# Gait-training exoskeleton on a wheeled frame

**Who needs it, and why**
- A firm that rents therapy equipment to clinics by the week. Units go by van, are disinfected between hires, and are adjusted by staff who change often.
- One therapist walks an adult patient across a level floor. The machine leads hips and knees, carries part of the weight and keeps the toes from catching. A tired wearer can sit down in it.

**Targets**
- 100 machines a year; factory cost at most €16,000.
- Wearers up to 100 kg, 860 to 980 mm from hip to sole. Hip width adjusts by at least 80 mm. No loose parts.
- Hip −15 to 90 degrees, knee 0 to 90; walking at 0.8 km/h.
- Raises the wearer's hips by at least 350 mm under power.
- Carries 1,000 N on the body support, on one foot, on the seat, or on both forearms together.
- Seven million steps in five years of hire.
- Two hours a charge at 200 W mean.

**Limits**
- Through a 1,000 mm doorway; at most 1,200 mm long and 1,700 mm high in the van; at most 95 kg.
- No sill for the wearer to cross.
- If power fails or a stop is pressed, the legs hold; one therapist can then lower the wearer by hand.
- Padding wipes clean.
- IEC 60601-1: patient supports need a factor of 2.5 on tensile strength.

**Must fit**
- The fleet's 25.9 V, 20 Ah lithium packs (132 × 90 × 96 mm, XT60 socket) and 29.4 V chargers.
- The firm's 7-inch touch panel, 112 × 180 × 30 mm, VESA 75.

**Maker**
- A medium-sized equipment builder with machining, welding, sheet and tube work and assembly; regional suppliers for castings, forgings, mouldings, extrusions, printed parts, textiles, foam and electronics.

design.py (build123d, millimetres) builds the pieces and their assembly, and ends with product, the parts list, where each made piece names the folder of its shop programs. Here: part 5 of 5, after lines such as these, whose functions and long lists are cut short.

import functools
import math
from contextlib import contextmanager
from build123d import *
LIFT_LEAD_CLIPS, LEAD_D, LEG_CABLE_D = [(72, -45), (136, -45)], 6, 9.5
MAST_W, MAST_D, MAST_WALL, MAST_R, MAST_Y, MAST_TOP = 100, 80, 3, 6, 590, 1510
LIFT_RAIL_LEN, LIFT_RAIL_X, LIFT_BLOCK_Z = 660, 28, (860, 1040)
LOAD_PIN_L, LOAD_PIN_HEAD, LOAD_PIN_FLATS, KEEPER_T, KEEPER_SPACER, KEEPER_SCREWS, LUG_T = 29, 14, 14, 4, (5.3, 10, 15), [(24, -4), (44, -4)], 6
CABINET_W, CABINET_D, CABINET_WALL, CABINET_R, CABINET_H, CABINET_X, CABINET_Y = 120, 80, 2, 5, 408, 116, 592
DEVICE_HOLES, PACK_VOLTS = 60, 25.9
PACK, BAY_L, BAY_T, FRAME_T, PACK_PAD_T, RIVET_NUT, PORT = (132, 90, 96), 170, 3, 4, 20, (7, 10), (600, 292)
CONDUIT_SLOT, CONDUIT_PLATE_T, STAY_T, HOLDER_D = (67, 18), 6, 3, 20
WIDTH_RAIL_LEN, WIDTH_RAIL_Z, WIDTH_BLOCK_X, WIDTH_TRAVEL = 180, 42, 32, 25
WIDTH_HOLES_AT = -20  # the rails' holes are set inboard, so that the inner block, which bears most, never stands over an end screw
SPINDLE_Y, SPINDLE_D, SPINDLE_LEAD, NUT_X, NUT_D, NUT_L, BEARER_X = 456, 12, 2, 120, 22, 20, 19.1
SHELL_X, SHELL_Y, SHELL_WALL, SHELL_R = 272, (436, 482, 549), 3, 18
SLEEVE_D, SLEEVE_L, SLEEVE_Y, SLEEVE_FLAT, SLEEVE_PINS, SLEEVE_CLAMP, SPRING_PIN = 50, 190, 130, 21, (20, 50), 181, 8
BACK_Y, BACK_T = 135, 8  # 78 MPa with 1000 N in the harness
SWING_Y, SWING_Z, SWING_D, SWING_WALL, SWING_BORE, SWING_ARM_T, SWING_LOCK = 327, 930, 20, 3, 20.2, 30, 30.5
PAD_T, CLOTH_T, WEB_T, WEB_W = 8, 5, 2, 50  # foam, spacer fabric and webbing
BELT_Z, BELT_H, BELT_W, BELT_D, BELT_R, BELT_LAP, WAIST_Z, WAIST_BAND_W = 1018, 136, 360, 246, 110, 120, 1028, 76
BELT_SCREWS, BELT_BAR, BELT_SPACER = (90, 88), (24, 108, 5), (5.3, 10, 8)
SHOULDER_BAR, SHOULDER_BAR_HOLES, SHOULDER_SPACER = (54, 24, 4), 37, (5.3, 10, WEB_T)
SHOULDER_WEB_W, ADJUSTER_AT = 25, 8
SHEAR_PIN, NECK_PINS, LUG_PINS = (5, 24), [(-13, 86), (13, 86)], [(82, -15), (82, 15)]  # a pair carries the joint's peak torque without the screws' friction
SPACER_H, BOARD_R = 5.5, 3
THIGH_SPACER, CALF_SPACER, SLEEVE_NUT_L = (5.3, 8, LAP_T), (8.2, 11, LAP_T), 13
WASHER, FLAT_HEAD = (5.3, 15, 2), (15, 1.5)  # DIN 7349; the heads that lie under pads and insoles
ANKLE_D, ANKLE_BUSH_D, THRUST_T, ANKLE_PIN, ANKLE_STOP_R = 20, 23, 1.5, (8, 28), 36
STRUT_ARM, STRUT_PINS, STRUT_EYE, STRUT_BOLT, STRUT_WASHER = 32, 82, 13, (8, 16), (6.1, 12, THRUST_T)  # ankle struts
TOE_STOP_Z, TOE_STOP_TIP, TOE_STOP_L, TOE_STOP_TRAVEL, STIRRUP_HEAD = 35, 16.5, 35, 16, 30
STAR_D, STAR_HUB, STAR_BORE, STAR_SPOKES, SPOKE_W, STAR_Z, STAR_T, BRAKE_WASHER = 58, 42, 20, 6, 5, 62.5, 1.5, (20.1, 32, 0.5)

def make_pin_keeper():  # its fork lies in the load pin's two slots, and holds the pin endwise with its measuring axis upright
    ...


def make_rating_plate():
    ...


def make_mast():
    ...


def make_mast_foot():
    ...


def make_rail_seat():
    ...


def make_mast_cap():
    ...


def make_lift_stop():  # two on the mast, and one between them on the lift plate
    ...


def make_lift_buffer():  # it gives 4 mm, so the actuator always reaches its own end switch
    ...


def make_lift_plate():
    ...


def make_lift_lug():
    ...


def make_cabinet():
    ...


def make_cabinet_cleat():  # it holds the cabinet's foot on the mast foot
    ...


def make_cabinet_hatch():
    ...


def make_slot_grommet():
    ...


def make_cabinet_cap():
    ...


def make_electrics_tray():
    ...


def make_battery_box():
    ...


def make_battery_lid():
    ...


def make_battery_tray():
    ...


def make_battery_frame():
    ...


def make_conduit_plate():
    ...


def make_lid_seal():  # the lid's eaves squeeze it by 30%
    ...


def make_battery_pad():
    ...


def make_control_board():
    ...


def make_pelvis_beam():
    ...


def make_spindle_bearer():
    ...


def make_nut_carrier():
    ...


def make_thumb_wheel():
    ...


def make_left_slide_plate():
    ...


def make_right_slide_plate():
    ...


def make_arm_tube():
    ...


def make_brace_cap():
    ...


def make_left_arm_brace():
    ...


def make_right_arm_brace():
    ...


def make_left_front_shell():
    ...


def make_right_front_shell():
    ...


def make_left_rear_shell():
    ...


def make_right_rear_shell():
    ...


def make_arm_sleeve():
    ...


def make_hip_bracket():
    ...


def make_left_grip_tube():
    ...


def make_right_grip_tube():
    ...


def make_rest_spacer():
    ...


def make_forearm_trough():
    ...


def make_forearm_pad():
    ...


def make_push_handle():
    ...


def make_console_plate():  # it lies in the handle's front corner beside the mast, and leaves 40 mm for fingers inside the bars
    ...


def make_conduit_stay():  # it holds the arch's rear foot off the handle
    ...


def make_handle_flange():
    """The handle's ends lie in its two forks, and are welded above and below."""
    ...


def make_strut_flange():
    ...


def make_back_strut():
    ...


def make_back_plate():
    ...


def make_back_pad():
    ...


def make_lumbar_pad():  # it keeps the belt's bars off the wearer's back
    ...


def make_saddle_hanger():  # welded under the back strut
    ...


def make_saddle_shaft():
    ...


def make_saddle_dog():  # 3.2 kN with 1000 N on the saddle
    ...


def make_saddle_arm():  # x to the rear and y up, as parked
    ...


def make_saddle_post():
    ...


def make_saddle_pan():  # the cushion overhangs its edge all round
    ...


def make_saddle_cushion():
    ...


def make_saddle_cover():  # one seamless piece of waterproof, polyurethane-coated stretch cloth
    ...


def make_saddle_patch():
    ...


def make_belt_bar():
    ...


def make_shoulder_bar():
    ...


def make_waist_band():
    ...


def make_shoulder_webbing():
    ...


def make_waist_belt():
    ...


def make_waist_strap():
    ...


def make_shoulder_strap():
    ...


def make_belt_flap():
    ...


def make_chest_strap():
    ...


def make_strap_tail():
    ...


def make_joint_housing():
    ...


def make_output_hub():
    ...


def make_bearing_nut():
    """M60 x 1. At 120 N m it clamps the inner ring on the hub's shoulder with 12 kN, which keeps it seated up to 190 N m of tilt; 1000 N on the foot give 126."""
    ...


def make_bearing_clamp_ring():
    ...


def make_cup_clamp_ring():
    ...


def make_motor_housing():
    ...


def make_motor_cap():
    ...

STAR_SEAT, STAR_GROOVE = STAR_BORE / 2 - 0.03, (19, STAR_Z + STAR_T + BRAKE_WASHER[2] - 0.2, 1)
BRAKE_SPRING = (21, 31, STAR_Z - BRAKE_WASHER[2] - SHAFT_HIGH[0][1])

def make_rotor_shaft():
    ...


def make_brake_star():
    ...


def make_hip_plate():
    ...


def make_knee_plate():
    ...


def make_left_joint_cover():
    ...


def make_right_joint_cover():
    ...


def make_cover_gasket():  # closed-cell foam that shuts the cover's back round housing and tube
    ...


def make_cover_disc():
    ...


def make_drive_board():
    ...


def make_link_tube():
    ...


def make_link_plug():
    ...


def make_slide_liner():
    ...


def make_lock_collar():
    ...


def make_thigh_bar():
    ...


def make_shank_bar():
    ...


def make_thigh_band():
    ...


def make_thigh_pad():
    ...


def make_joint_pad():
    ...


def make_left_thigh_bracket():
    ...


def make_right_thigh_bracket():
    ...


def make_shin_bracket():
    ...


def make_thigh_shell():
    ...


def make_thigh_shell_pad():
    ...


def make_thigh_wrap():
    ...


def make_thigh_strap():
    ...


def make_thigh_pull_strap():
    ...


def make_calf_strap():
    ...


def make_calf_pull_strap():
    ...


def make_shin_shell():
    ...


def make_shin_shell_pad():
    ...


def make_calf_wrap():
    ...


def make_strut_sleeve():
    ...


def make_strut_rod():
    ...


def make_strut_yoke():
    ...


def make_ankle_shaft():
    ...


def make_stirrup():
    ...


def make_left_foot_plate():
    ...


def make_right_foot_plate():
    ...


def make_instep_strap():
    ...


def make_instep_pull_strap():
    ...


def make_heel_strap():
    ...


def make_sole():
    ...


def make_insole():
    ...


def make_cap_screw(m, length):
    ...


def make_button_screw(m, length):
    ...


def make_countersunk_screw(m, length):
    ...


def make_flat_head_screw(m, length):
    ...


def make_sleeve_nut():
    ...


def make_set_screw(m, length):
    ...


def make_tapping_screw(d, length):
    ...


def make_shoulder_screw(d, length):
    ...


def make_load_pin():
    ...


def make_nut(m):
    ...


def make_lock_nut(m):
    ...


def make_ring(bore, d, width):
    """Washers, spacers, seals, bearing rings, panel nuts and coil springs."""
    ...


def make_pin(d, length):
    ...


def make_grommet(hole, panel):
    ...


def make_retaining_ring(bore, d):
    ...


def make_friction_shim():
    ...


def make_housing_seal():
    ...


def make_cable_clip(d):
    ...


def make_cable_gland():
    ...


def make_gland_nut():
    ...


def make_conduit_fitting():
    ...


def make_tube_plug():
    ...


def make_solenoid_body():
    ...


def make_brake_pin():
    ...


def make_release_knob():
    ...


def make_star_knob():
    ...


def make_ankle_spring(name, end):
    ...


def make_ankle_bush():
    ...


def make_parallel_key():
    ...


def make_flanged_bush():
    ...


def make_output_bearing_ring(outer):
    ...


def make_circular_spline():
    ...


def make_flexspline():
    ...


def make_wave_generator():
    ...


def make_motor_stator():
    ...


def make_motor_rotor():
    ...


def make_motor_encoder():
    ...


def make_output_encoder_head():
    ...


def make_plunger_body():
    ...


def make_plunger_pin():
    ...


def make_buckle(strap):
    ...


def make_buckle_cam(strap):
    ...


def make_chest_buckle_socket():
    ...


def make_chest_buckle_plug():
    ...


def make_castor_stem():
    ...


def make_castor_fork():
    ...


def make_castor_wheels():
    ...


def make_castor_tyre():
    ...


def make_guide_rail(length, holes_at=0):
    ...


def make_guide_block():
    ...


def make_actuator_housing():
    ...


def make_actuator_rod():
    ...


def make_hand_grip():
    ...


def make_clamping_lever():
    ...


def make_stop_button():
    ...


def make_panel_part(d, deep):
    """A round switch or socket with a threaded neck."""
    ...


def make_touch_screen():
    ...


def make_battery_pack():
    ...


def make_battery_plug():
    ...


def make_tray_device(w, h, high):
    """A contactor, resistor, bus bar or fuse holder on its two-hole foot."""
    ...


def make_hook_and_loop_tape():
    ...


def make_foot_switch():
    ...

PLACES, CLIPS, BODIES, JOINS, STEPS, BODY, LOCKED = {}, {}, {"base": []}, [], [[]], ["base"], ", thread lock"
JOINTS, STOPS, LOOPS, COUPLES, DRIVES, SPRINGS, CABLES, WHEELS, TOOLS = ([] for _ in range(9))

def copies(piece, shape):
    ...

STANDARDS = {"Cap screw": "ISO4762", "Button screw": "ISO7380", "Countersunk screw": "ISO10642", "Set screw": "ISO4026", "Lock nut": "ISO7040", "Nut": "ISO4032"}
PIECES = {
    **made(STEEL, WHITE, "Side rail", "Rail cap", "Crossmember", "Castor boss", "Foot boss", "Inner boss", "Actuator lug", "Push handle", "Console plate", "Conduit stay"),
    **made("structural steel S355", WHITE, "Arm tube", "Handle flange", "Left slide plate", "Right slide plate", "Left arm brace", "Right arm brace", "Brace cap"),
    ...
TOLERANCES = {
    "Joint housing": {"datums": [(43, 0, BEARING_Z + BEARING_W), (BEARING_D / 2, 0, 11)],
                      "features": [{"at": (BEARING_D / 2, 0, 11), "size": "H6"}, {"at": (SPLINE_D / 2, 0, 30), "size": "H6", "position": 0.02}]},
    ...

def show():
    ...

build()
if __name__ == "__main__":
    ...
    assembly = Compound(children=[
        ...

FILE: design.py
        *copies("Rivet nut", make_ring(5, *RIVET_NUT)),  # Rivet nut
        *copies("Rating plate", make_rating_plate()),  # Rating plate
        *copies("Castor tyre", make_castor_tyre()),  # Castor tyre
        *copies("Castor stem", make_castor_stem()),  # Castor stem
        *copies("Castor fork", make_castor_fork()),  # Castor fork
        *copies("Castor wheels", make_castor_wheels()),  # Castor wheels
        *copies("Mast foot", make_mast_foot()),  # Mast foot
        *copies("Mast", make_mast()),  # Mast
        *copies("Rail seat", make_rail_seat()),  # Rail seat
        *copies("Cap screw M10x30, thread lock", make_cap_screw(10, 30)),  # Cap screw M10x30, thread lock
        *copies("Cable clip", make_cable_clip(LEAD_D)),  # Cable clip
        *copies("Large cable clip", make_cable_clip(LEG_CABLE_D)),  # Large cable clip
        *copies("Button screw M4x8", make_button_screw(4, 8)),  # Button screw M4x8
        *copies("Emergency stop button", make_stop_button()),  # Emergency stop button
        *copies("Stop button nut", make_ring(22, 29, 6)),  # Stop button nut
        *copies("Mast grommet", make_grommet(12.5, MAST_WALL)),  # Mast grommet
        *copies("Mast cap", make_mast_cap()),  # Mast cap
        *copies("Tapping screw", make_tapping_screw(2.9, 9.5)),  # Tapping screw
        *copies("Lift guide block", make_guide_block()),  # Lift guide block
        *copies("Lift guide rail", make_guide_rail(LIFT_RAIL_LEN)),  # Lift guide rail
        *copies("Cap screw M4x16, thread lock", make_cap_screw(4, 16)),  # Cap screw M4x16, thread lock
        *copies("Lift stop", make_lift_stop()),  # Lift stop
        *copies("Lift buffer", make_lift_buffer()),  # Lift buffer
        *copies("Cap screw M6x20, thread lock", make_cap_screw(6, 20)),  # Cap screw M6x20, thread lock
        *copies("Cap screw M6x25, thread lock", make_cap_screw(6, 25)),  # Cap screw M6x25, thread lock
        *copies("Electrics tray", make_electrics_tray()),  # Electrics tray
        *copies("Button screw M6x12, thread lock", make_button_screw(6, 12)),  # Button screw M6x12, thread lock
        *copies("Return bar", make_tray_device(16, 44, 10)),  # Return bar
        *copies("Fuse holder", make_tray_device(22, 46, 20)),  # Fuse holder
        *copies("Braking resistor", make_tray_device(28, 50, 16)),  # Braking resistor
        *copies("Contactor", make_tray_device(44, 44, 48)),  # Contactor
        *copies("Board spacer", make_ring(3.2, 6, SPACER_H)),  # Board spacer
        *copies("Control board", make_control_board()),  # Control board
        *copies("Cap screw M3x12, thread lock", make_cap_screw(3, 12)),  # Cap screw M3x12, thread lock
        *copies("Cabinet", make_cabinet()),  # Cabinet
        *copies("Cabinet cleat", make_cabinet_cleat()),  # Cabinet cleat
        *copies("Cap screw M5x20, thread lock", make_cap_screw(5, 20)),  # Cap screw M5x20, thread lock
        *copies("Button screw M5x12, thread lock", make_button_screw(5, 12)),  # Button screw M5x12, thread lock
        *copies("Large grommet", make_grommet(20, CABINET_WALL)),  # Large grommet
        *copies("Small grommet", make_grommet(12.5, CABINET_WALL)),  # Small grommet
        *copies("Slot grommet", make_slot_grommet()),  # Slot grommet
        *copies("Cabinet hatch", make_cabinet_hatch()),  # Cabinet hatch
        *copies("Cabinet cap", make_cabinet_cap()),  # Cabinet cap
        *copies("Conduit plate", make_conduit_plate()),  # Conduit plate
        *copies("Button screw M4x16", make_button_screw(4, 16)),  # Button screw M4x16
        *copies("Conduit fitting", make_conduit_fitting()),  # Conduit fitting
        *copies("Battery tray", make_battery_tray()),  # Battery tray
        *copies("Battery frame", make_battery_frame()),  # Battery frame
        *copies("Button screw M5x16", make_button_screw(5, 16)),  # Button screw M5x16
        *copies("Battery box", make_battery_box()),  # Battery box
        *copies("Power button", make_panel_part(19, 28)),  # Power button
        *copies("Power button nut", make_ring(19, 24, 3)),  # Power button nut
        *copies("Charging socket", make_panel_part(16, 18)),  # Charging socket
        *copies("Charging socket nut", make_ring(16, 21, 3)),  # Charging socket nut
        *copies("Button screw M3x8", make_button_screw(3, 8)),  # Button screw M3x8
        *copies("Battery pack", make_battery_pack()),  # Battery pack
        *copies("Battery plug", make_battery_plug()),  # Battery plug
        *copies("Lid seal", make_lid_seal()),  # Lid seal
        *copies("Battery lid", make_battery_lid()),  # Battery lid
        *copies("Battery pad", make_battery_pad()),  # Battery pad
        *copies("Lift plate", make_lift_plate()),  # Lift plate
        *copies("Cap screw M4x20, thread lock", make_cap_screw(4, 20)),  # Cap screw M4x20, thread lock
        *copies("Lift lug", make_lift_lug()),  # Lift lug
        *copies("Lift actuator housing", make_actuator_housing()),  # Lift actuator housing
        *copies("Lift actuator rod", make_actuator_rod()),  # Lift actuator rod
        *copies("Shoulder screw 10x30", make_shoulder_screw(10, 30)),  # Shoulder screw 10x30
        *copies("Load pin", make_load_pin()),  # Load pin
        *copies("Pin keeper", make_pin_keeper()),  # Pin keeper
        *copies("Keeper spacer", make_ring(*KEEPER_SPACER)),  # Keeper spacer
        *copies("Cap screw M5x25, thread lock", make_cap_screw(5, 25)),  # Cap screw M5x25, thread lock
        *copies("Hook and loop tape", make_hook_and_loop_tape()),  # Hook and loop tape
        *copies("Lock nut M8", make_lock_nut(8)),  # Lock nut M8
        *copies("Pelvis beam", make_pelvis_beam()),  # Pelvis beam
        *copies("Cap screw M8x35, thread lock", make_cap_screw(8, 35)),  # Cap screw M8x35, thread lock
        *copies("Width guide rail", make_guide_rail(WIDTH_RAIL_LEN, WIDTH_HOLES_AT)),  # Width guide rail
        *copies("Width guide block", make_guide_block()),  # Width guide block
        *copies("Left slide plate", make_left_slide_plate()),  # Left slide plate
        *copies("Right slide plate", make_right_slide_plate()),  # Right slide plate
        *copies("Arm tube", make_arm_tube()),  # Arm tube
        *copies("Left arm brace", make_left_arm_brace()),  # Left arm brace
        *copies("Brace cap", make_brace_cap()),  # Brace cap
        *copies("Right arm brace", make_right_arm_brace()),  # Right arm brace
        *copies("Width lead screw", make_pin(SPINDLE_D, 320)),  # Width lead screw
        *copies("Thumb wheel", make_thumb_wheel()),  # Thumb wheel
        *copies("Set screw M6x12, thread lock", make_set_screw(6, 12)),  # Set screw M6x12, thread lock
        *copies("Spindle bearer", make_spindle_bearer()),  # Spindle bearer
        *copies("Flanged bush", make_flanged_bush()),  # Flanged bush
        *copies("Nut carrier", make_nut_carrier()),  # Nut carrier
        *copies("Width nut", make_ring(SPINDLE_D + 0.05, NUT_D - 0.05, NUT_L)),  # Width nut
        *copies("Cap screw M5x20", make_cap_screw(5, 20)),  # Cap screw M5x20
        *copies("Cap screw M5x16, thread lock", make_cap_screw(5, 16)),  # Cap screw M5x16, thread lock
        *copies("Left front shell", make_left_front_shell()),  # Left front shell
        *copies("Left rear shell", make_left_rear_shell()),  # Left rear shell
        *copies("Right front shell", make_right_front_shell()),  # Right front shell
        *copies("Right rear shell", make_right_rear_shell()),  # Right rear shell
        *copies("Shell grommet", make_grommet(12.5, SHELL_WALL)),  # Shell grommet
        *copies("Saddle hanger", make_saddle_hanger()),  # Saddle hanger
        *copies("Saddle shaft", make_saddle_shaft()),  # Saddle shaft
        *copies("Saddle dog", make_saddle_dog()),  # Saddle dog
        *copies("Tube plug", make_tube_plug()),  # Tube plug
        *copies("Saddle arm", make_saddle_arm()),  # Saddle arm
        *copies("Saddle post", make_saddle_post()),  # Saddle post
        *copies("Spring pin 8x30", make_pin(SPRING_PIN, SWING_ARM_T)),  # Spring pin 8x30
        *copies("Saddle pan", make_saddle_pan()),  # Saddle pan
        *copies("Countersunk screw M6x20, thread lock", make_countersunk_screw(6, 20)),  # Countersunk screw M6x20, thread lock
        *copies("Saddle cushion", make_saddle_cushion()),  # Saddle cushion
        *copies("Saddle cover", make_saddle_cover()),  # Saddle cover
        *copies("Saddle patch", make_saddle_patch()),  # Saddle patch
        *copies("Arm sleeve", make_arm_sleeve()),  # Arm sleeve
        *copies("Spring pin 8x50", make_pin(8, 50)),  # Spring pin 8x50
        *copies("Hip bracket", make_hip_bracket()),  # Hip bracket
        *copies("Cap screw M8x30, thread lock", make_cap_screw(8, 30)),  # Cap screw M8x30, thread lock
        *copies("Left grip tube", make_left_grip_tube()),  # Left grip tube
        *copies("Hand grip", make_hand_grip()),  # Hand grip
        *copies("Clamping lever", make_clamping_lever()),  # Clamping lever
        *copies("Rest spacer", make_rest_spacer()),  # Rest spacer
        *copies("Forearm trough", make_forearm_trough()),  # Forearm trough
        *copies("Button screw M5x20, thread lock", make_button_screw(5, 20)),  # Button screw M5x20, thread lock
        *copies("Forearm pad", make_forearm_pad()),  # Forearm pad
        *copies("Joint housing", make_joint_housing()),  # Joint housing
        *copies("Output hub", make_output_hub()),  # Output hub
        *copies("Output encoder ring", make_ring(68.06, 73, 3.5)),  # Output encoder ring
        *copies("Crossed roller bearing inner ring", make_output_bearing_ring(False)),  # Crossed roller bearing inner ring
        *copies("Crossed roller bearing outer ring", make_output_bearing_ring(True)),  # Crossed roller bearing outer ring
        *copies("Bearing nut", make_bearing_nut()),  # Bearing nut
        *copies("Friction shim", make_friction_shim()),  # Friction shim
        *copies("Flexspline", make_flexspline()),  # Flexspline
        *copies("Hip flexspline", make_flexspline()),  # Hip flexspline
        *copies("Cup clamp ring", make_cup_clamp_ring()),  # Cup clamp ring
        *copies("Bearing clamp ring", make_bearing_clamp_ring()),  # Bearing clamp ring
        *copies("Countersunk screw M4x12, thread lock", make_countersunk_screw(4, 12)),  # Countersunk screw M4x12, thread lock
        *copies("Output encoder head", make_output_encoder_head()),  # Output encoder head
        *copies("Circular spline", make_circular_spline()),  # Circular spline
        *copies("Hip circular spline", make_circular_spline()),  # Hip circular spline
        *copies("Housing seal", make_housing_seal()),  # Housing seal
        *copies("Motor housing", make_motor_housing()),  # Motor housing
        *copies("Shaft seal", make_ring(12, 18, 3)),  # Shaft seal
        *copies("Bearing 6801 inner ring", make_ring(12, 14.9, 5)),  # Bearing 6801 inner ring
        *copies("Bearing 6801 outer ring", make_ring(15, 21, 5)),  # Bearing 6801 outer ring
        *copies("Motor stator", make_motor_stator()),  # Motor stator
        *copies("Rotor shaft", make_rotor_shaft()),  # Rotor shaft
        *copies("Motor rotor", make_motor_rotor()),  # Motor rotor
        *copies("Brake spring", make_ring(*BRAKE_SPRING)),  # Brake spring
        *copies("Brake washer", make_ring(*BRAKE_WASHER)),  # Brake washer
        *copies("Brake star", make_brake_star()),  # Brake star
        *copies("Brake retaining ring", make_retaining_ring(STAR_GROOVE[0], 23)),  # Brake retaining ring
        *copies("Brake solenoid", make_solenoid_body()),  # Brake solenoid
        *copies("Brake pin", make_brake_pin()),  # Brake pin
        *copies("Brake release knob", make_release_knob()),  # Brake release knob
        *copies("Bearing 688 inner ring", make_ring(8, 10.6, 5)),  # Bearing 688 inner ring
        *copies("Bearing 688 outer ring", make_ring(10.7, 16, 5)),  # Bearing 688 outer ring
        *copies("Encoder magnet", make_pin(5, 2.5)),  # Encoder magnet
        *copies("Parallel key", make_parallel_key()),  # Parallel key
        *copies("Wave generator", make_wave_generator()),  # Wave generator
        *copies("Hip wave generator", make_wave_generator()),  # Hip wave generator
        *copies("Shaft end washer", make_ring(3.2, 12, 1.5)),  # Shaft end washer
        *copies("Cap screw M3x6, thread lock", make_cap_screw(3, 6)),  # Cap screw M3x6, thread lock
        *copies("Bearing wave spring", make_ring(13, 15.8, 0.7)),  # Bearing wave spring
        *copies("Motor cap", make_motor_cap()),  # Motor cap
        *copies("Countersunk screw M3x8, thread lock", make_countersunk_screw(3, 8)),  # Countersunk screw M3x8, thread lock
        *copies("Motor encoder", make_motor_encoder()),  # Motor encoder
        *copies("Button screw M3x5, thread lock", make_button_screw(3, 5)),  # Button screw M3x5, thread lock
        *copies("Cap screw M4x10, thread lock", make_cap_screw(4, 10)),  # Cap screw M4x10, thread lock
        *copies("Link tube", make_link_tube()),  # Link tube
        *copies("Link plug", make_link_plug()),  # Link plug
        *copies("Lock collar", make_lock_collar()),  # Lock collar
        *copies("Slide liner", make_slide_liner()),  # Slide liner
        *copies("Spring pin 5x24", make_pin(*SHEAR_PIN)),  # Spring pin 5x24
        *copies("Drive board", make_drive_board()),  # Drive board
        *copies("Cap screw M3x10, thread lock", make_cap_screw(3, 10)),  # Cap screw M3x10, thread lock
        *copies("Hip plate", make_hip_plate()),  # Hip plate
        *copies("Left joint cover", make_left_joint_cover()),  # Left joint cover
        *copies("Cover disc", make_cover_disc()),  # Cover disc
        *copies("Button screw M3x12", make_button_screw(3, 12)),  # Button screw M3x12
        *copies("Button screw M3x6", make_button_screw(3, 6)),  # Button screw M3x6
        *copies("Cover gasket", make_cover_gasket()),  # Cover gasket
        *copies("Cable gland", make_cable_gland()),  # Cable gland
        *copies("Gland nut", make_gland_nut()),  # Gland nut
        *copies("Thigh bar", make_thigh_bar()),  # Thigh bar
        *copies("Star knob", make_star_knob()),  # Star knob
        *copies("Index plunger pin", make_plunger_pin()),  # Index plunger pin
        *copies("Index plunger body", make_plunger_body()),  # Index plunger body
        *copies("Thigh band", make_thigh_band()),  # Thigh band
        *copies("Button screw M6x20, thread lock", make_button_screw(6, 20)),  # Button screw M6x20, thread lock
        *copies("Thigh pad", make_thigh_pad()),  # Thigh pad
        *copies("Knee plate", make_knee_plate()),  # Knee plate
        *copies("Shank bar", make_shank_bar()),  # Shank bar
        *copies("Ankle bush", make_ankle_bush()),  # Ankle bush
        *copies("Ankle stop pin", make_pin(*ANKLE_PIN)),  # Ankle stop pin
        *copies("Strut yoke", make_strut_yoke()),  # Strut yoke
        *copies("Left foot plate", make_left_foot_plate()),  # Left foot plate
        *copies("Stirrup", make_stirrup()),  # Stirrup
        *copies("Button screw M8x16, thread lock", make_button_screw(8, 16)),  # Button screw M8x16, thread lock
        *copies("Sole", make_sole()),  # Sole
        *copies("Insole", make_insole()),  # Insole
        *copies("Foot switch", make_foot_switch()),  # Foot switch
        *copies("Instep strap", make_instep_strap()),  # Instep strap
        *copies("Instep pull strap", make_instep_pull_strap()),  # Instep pull strap
        *copies("Large washer", make_ring(*WASHER)),  # Large washer
        *copies("Flat head screw M5x8, thread lock", make_flat_head_screw(5, 8)),  # Flat head screw M5x8, thread lock
        *copies("Flat head screw M5x14", make_flat_head_screw(5, 14)),  # Flat head screw M5x14
        *copies("Wide buckle", make_buckle(WEB_W)),  # Wide buckle
        *copies("Wide buckle cam", make_buckle_cam(WEB_W)),  # Wide buckle cam
        *copies("Heel strap", make_heel_strap()),  # Heel strap
        *copies("Thrust washer", make_ring(ANKLE_D + 0.1, 36, THRUST_T)),  # Thrust washer
        *copies("Ankle shaft", make_ankle_shaft()),  # Ankle shaft
        *copies("Button screw M10x20, thread lock", make_button_screw(10, 20)),  # Button screw M10x20, thread lock
        *copies("Strut sleeve", make_strut_sleeve()),  # Strut sleeve
        *copies("Front ankle spring", make_ankle_spring("Front", -1)),  # Front ankle spring
        *copies("Strut rod", make_strut_rod()),  # Strut rod
        *copies("Shoulder screw 8x16, thread lock", make_shoulder_screw(*STRUT_BOLT)),  # Shoulder screw 8x16, thread lock
        *copies("Strut washer", make_ring(*STRUT_WASHER)),  # Strut washer
        *copies("Cap screw M5x35", make_cap_screw(5, TOE_STOP_L)),  # Cap screw M5x35
        *copies("Nut M5", make_nut(5)),  # Nut M5
        *copies("Rear ankle spring", make_ankle_spring("Rear", 1)),  # Rear ankle spring
        *copies("Shin bracket", make_shin_bracket()),  # Shin bracket
        *copies("Shin shell", make_shin_shell()),  # Shin shell
        *copies("Sleeve nut", make_sleeve_nut()),  # Sleeve nut
        *copies("Calf spacer", make_ring(*CALF_SPACER)),  # Calf spacer
        *copies("Thigh spacer", make_ring(*THIGH_SPACER)),  # Thigh spacer
        *copies("Button screw M5x12", make_button_screw(5, 12)),  # Button screw M5x12
        *copies("Shin shell pad", make_shin_shell_pad()),  # Shin shell pad
        *copies("Calf wrap", make_calf_wrap()),  # Calf wrap
        *copies("Calf strap", make_calf_strap()),  # Calf strap
        *copies("Calf pull strap", make_calf_pull_strap()),  # Calf pull strap
        *copies("Left thigh bracket", make_left_thigh_bracket()),  # Left thigh bracket
        *copies("Button screw M6x30, thread lock", make_button_screw(6, 30)),  # Button screw M6x30, thread lock
        *copies("Joint pad", make_joint_pad()),  # Joint pad
        *copies("Thigh shell", make_thigh_shell()),  # Thigh shell
        *copies("Thigh shell pad", make_thigh_shell_pad()),  # Thigh shell pad
        *copies("Thigh wrap", make_thigh_wrap()),  # Thigh wrap
        *copies("Thigh strap", make_thigh_strap()),  # Thigh strap
        *copies("Thigh pull strap", make_thigh_pull_strap()),  # Thigh pull strap
        *copies("Pull ring", make_ring(19, 25, 3)),  # Pull ring
        *copies("Right grip tube", make_right_grip_tube()),  # Right grip tube
        *copies("Right joint cover", make_right_joint_cover()),  # Right joint cover
        *copies("Right foot plate", make_right_foot_plate()),  # Right foot plate
        *copies("Right thigh bracket", make_right_thigh_bracket()),  # Right thigh bracket
        *copies("Handle flange", make_handle_flange()),  # Handle flange
        *copies("Push handle", make_push_handle()),  # Push handle
        *copies("Console plate", make_console_plate()),  # Console plate
        *copies("Conduit stay", make_conduit_stay()),  # Conduit stay
        *copies("Conduit holder", make_grommet(HOLDER_D, STAY_T)),  # Conduit holder
        *copies("Touch screen", make_touch_screen()),  # Touch screen
        *copies("Strut flange", make_strut_flange()),  # Strut flange
        *copies("Back strut", make_back_strut()),  # Back strut
        *copies("Back plate", make_back_plate()),  # Back plate
        *copies("Countersunk screw M8x30", make_countersunk_screw(8, 30)),  # Countersunk screw M8x30
        *copies("Back pad", make_back_pad()),  # Back pad
        *copies("Waist belt", make_waist_belt()),  # Waist belt
        *copies("Waist band", make_waist_band()),  # Waist band
        *copies("Belt spacer", make_ring(*BELT_SPACER)),  # Belt spacer
        *copies("Belt bar", make_belt_bar()),  # Belt bar
        *copies("Countersunk screw M5x30", make_countersunk_screw(5, 30)),  # Countersunk screw M5x30
        *copies("Lock nut M5", make_lock_nut(5)),  # Lock nut M5

        *copies("Lumbar pad", make_lumbar_pad()),  # Lumbar pad
        *copies("Waist strap", make_waist_strap()),  # Waist strap
        *copies("Belt flap", make_belt_flap()),  # Belt flap
        *copies("Shoulder webbing", make_shoulder_webbing()),  # Shoulder webbing
        *copies("Shoulder buckle", make_buckle(SHOULDER_WEB_W)),  # Shoulder buckle
        *copies("Shoulder buckle cam", make_buckle_cam(SHOULDER_WEB_W)),  # Shoulder buckle cam
        *copies("Shoulder spacer", make_ring(*SHOULDER_SPACER)),  # Shoulder spacer
        *copies("Shoulder bar", make_shoulder_bar()),  # Shoulder bar
        *copies("Countersunk screw M5x25", make_countersunk_screw(5, 25)),  # Countersunk screw M5x25
        *copies("Shoulder strap", make_shoulder_strap()),  # Shoulder strap
        *copies("Chest strap", make_chest_strap()),  # Chest strap
        *copies("Narrow buckle", make_chest_buckle_socket()),  # Narrow buckle
        *copies("Narrow buckle plug", make_chest_buckle_plug()),  # Narrow buckle plug
        *copies("Strap tail", make_strap_tail()),  # Strap tail
    ])

    product = {
        "name": "Lower limb rehabilitation exoskeleton on a wheeled frame",
        "yearly": 100,
        "pieces": {**PIECES, **{name: {"bought": f"{STANDARDS[kind]} {size}"} for name in PLACES for kind, _, size in [name.removesuffix(LOCKED).rpartition(" ")] if kind in STANDARDS and size[0] == "M"}},
        "bodies": BODIES,
        "joins": JOINS,
        "joints": JOINTS,
        "stops": STOPS,
        "loops": LOOPS,
        "couples": COUPLES,
        "drives": DRIVES,
        "springs": SPRINGS,
        "tools": TOOLS,
        "rolls": {"along": [0, -1, 0], "wheels": WHEELS},
        "cables": CABLES,
        "tolerances": TOLERANCES,
        "order": STEPS[0],
        "show": show(),
        "carries": [{"on": ["Forearm trough-1", "Forearm trough-2"], "newtons": 1000}],
        "spec": {"grams": 72000, "size": [840, None, 1520], "volts": PACK_VOLTS, "watts": 200, "run_hours": 2, "mates": [["Console plate-1", "VESA 75"]],
                 "loads": [{"on": "Back plate-1", "newtons": 1000, "way": [0, 0, -1], "at": [0, BACK_Y - BELT_D / 2, BELT_Z]}, {"on": "Left foot plate-1", "newtons": 1000, "way": [0, 0, -1], "at": TOOLS[0]["at"]}]},
    }
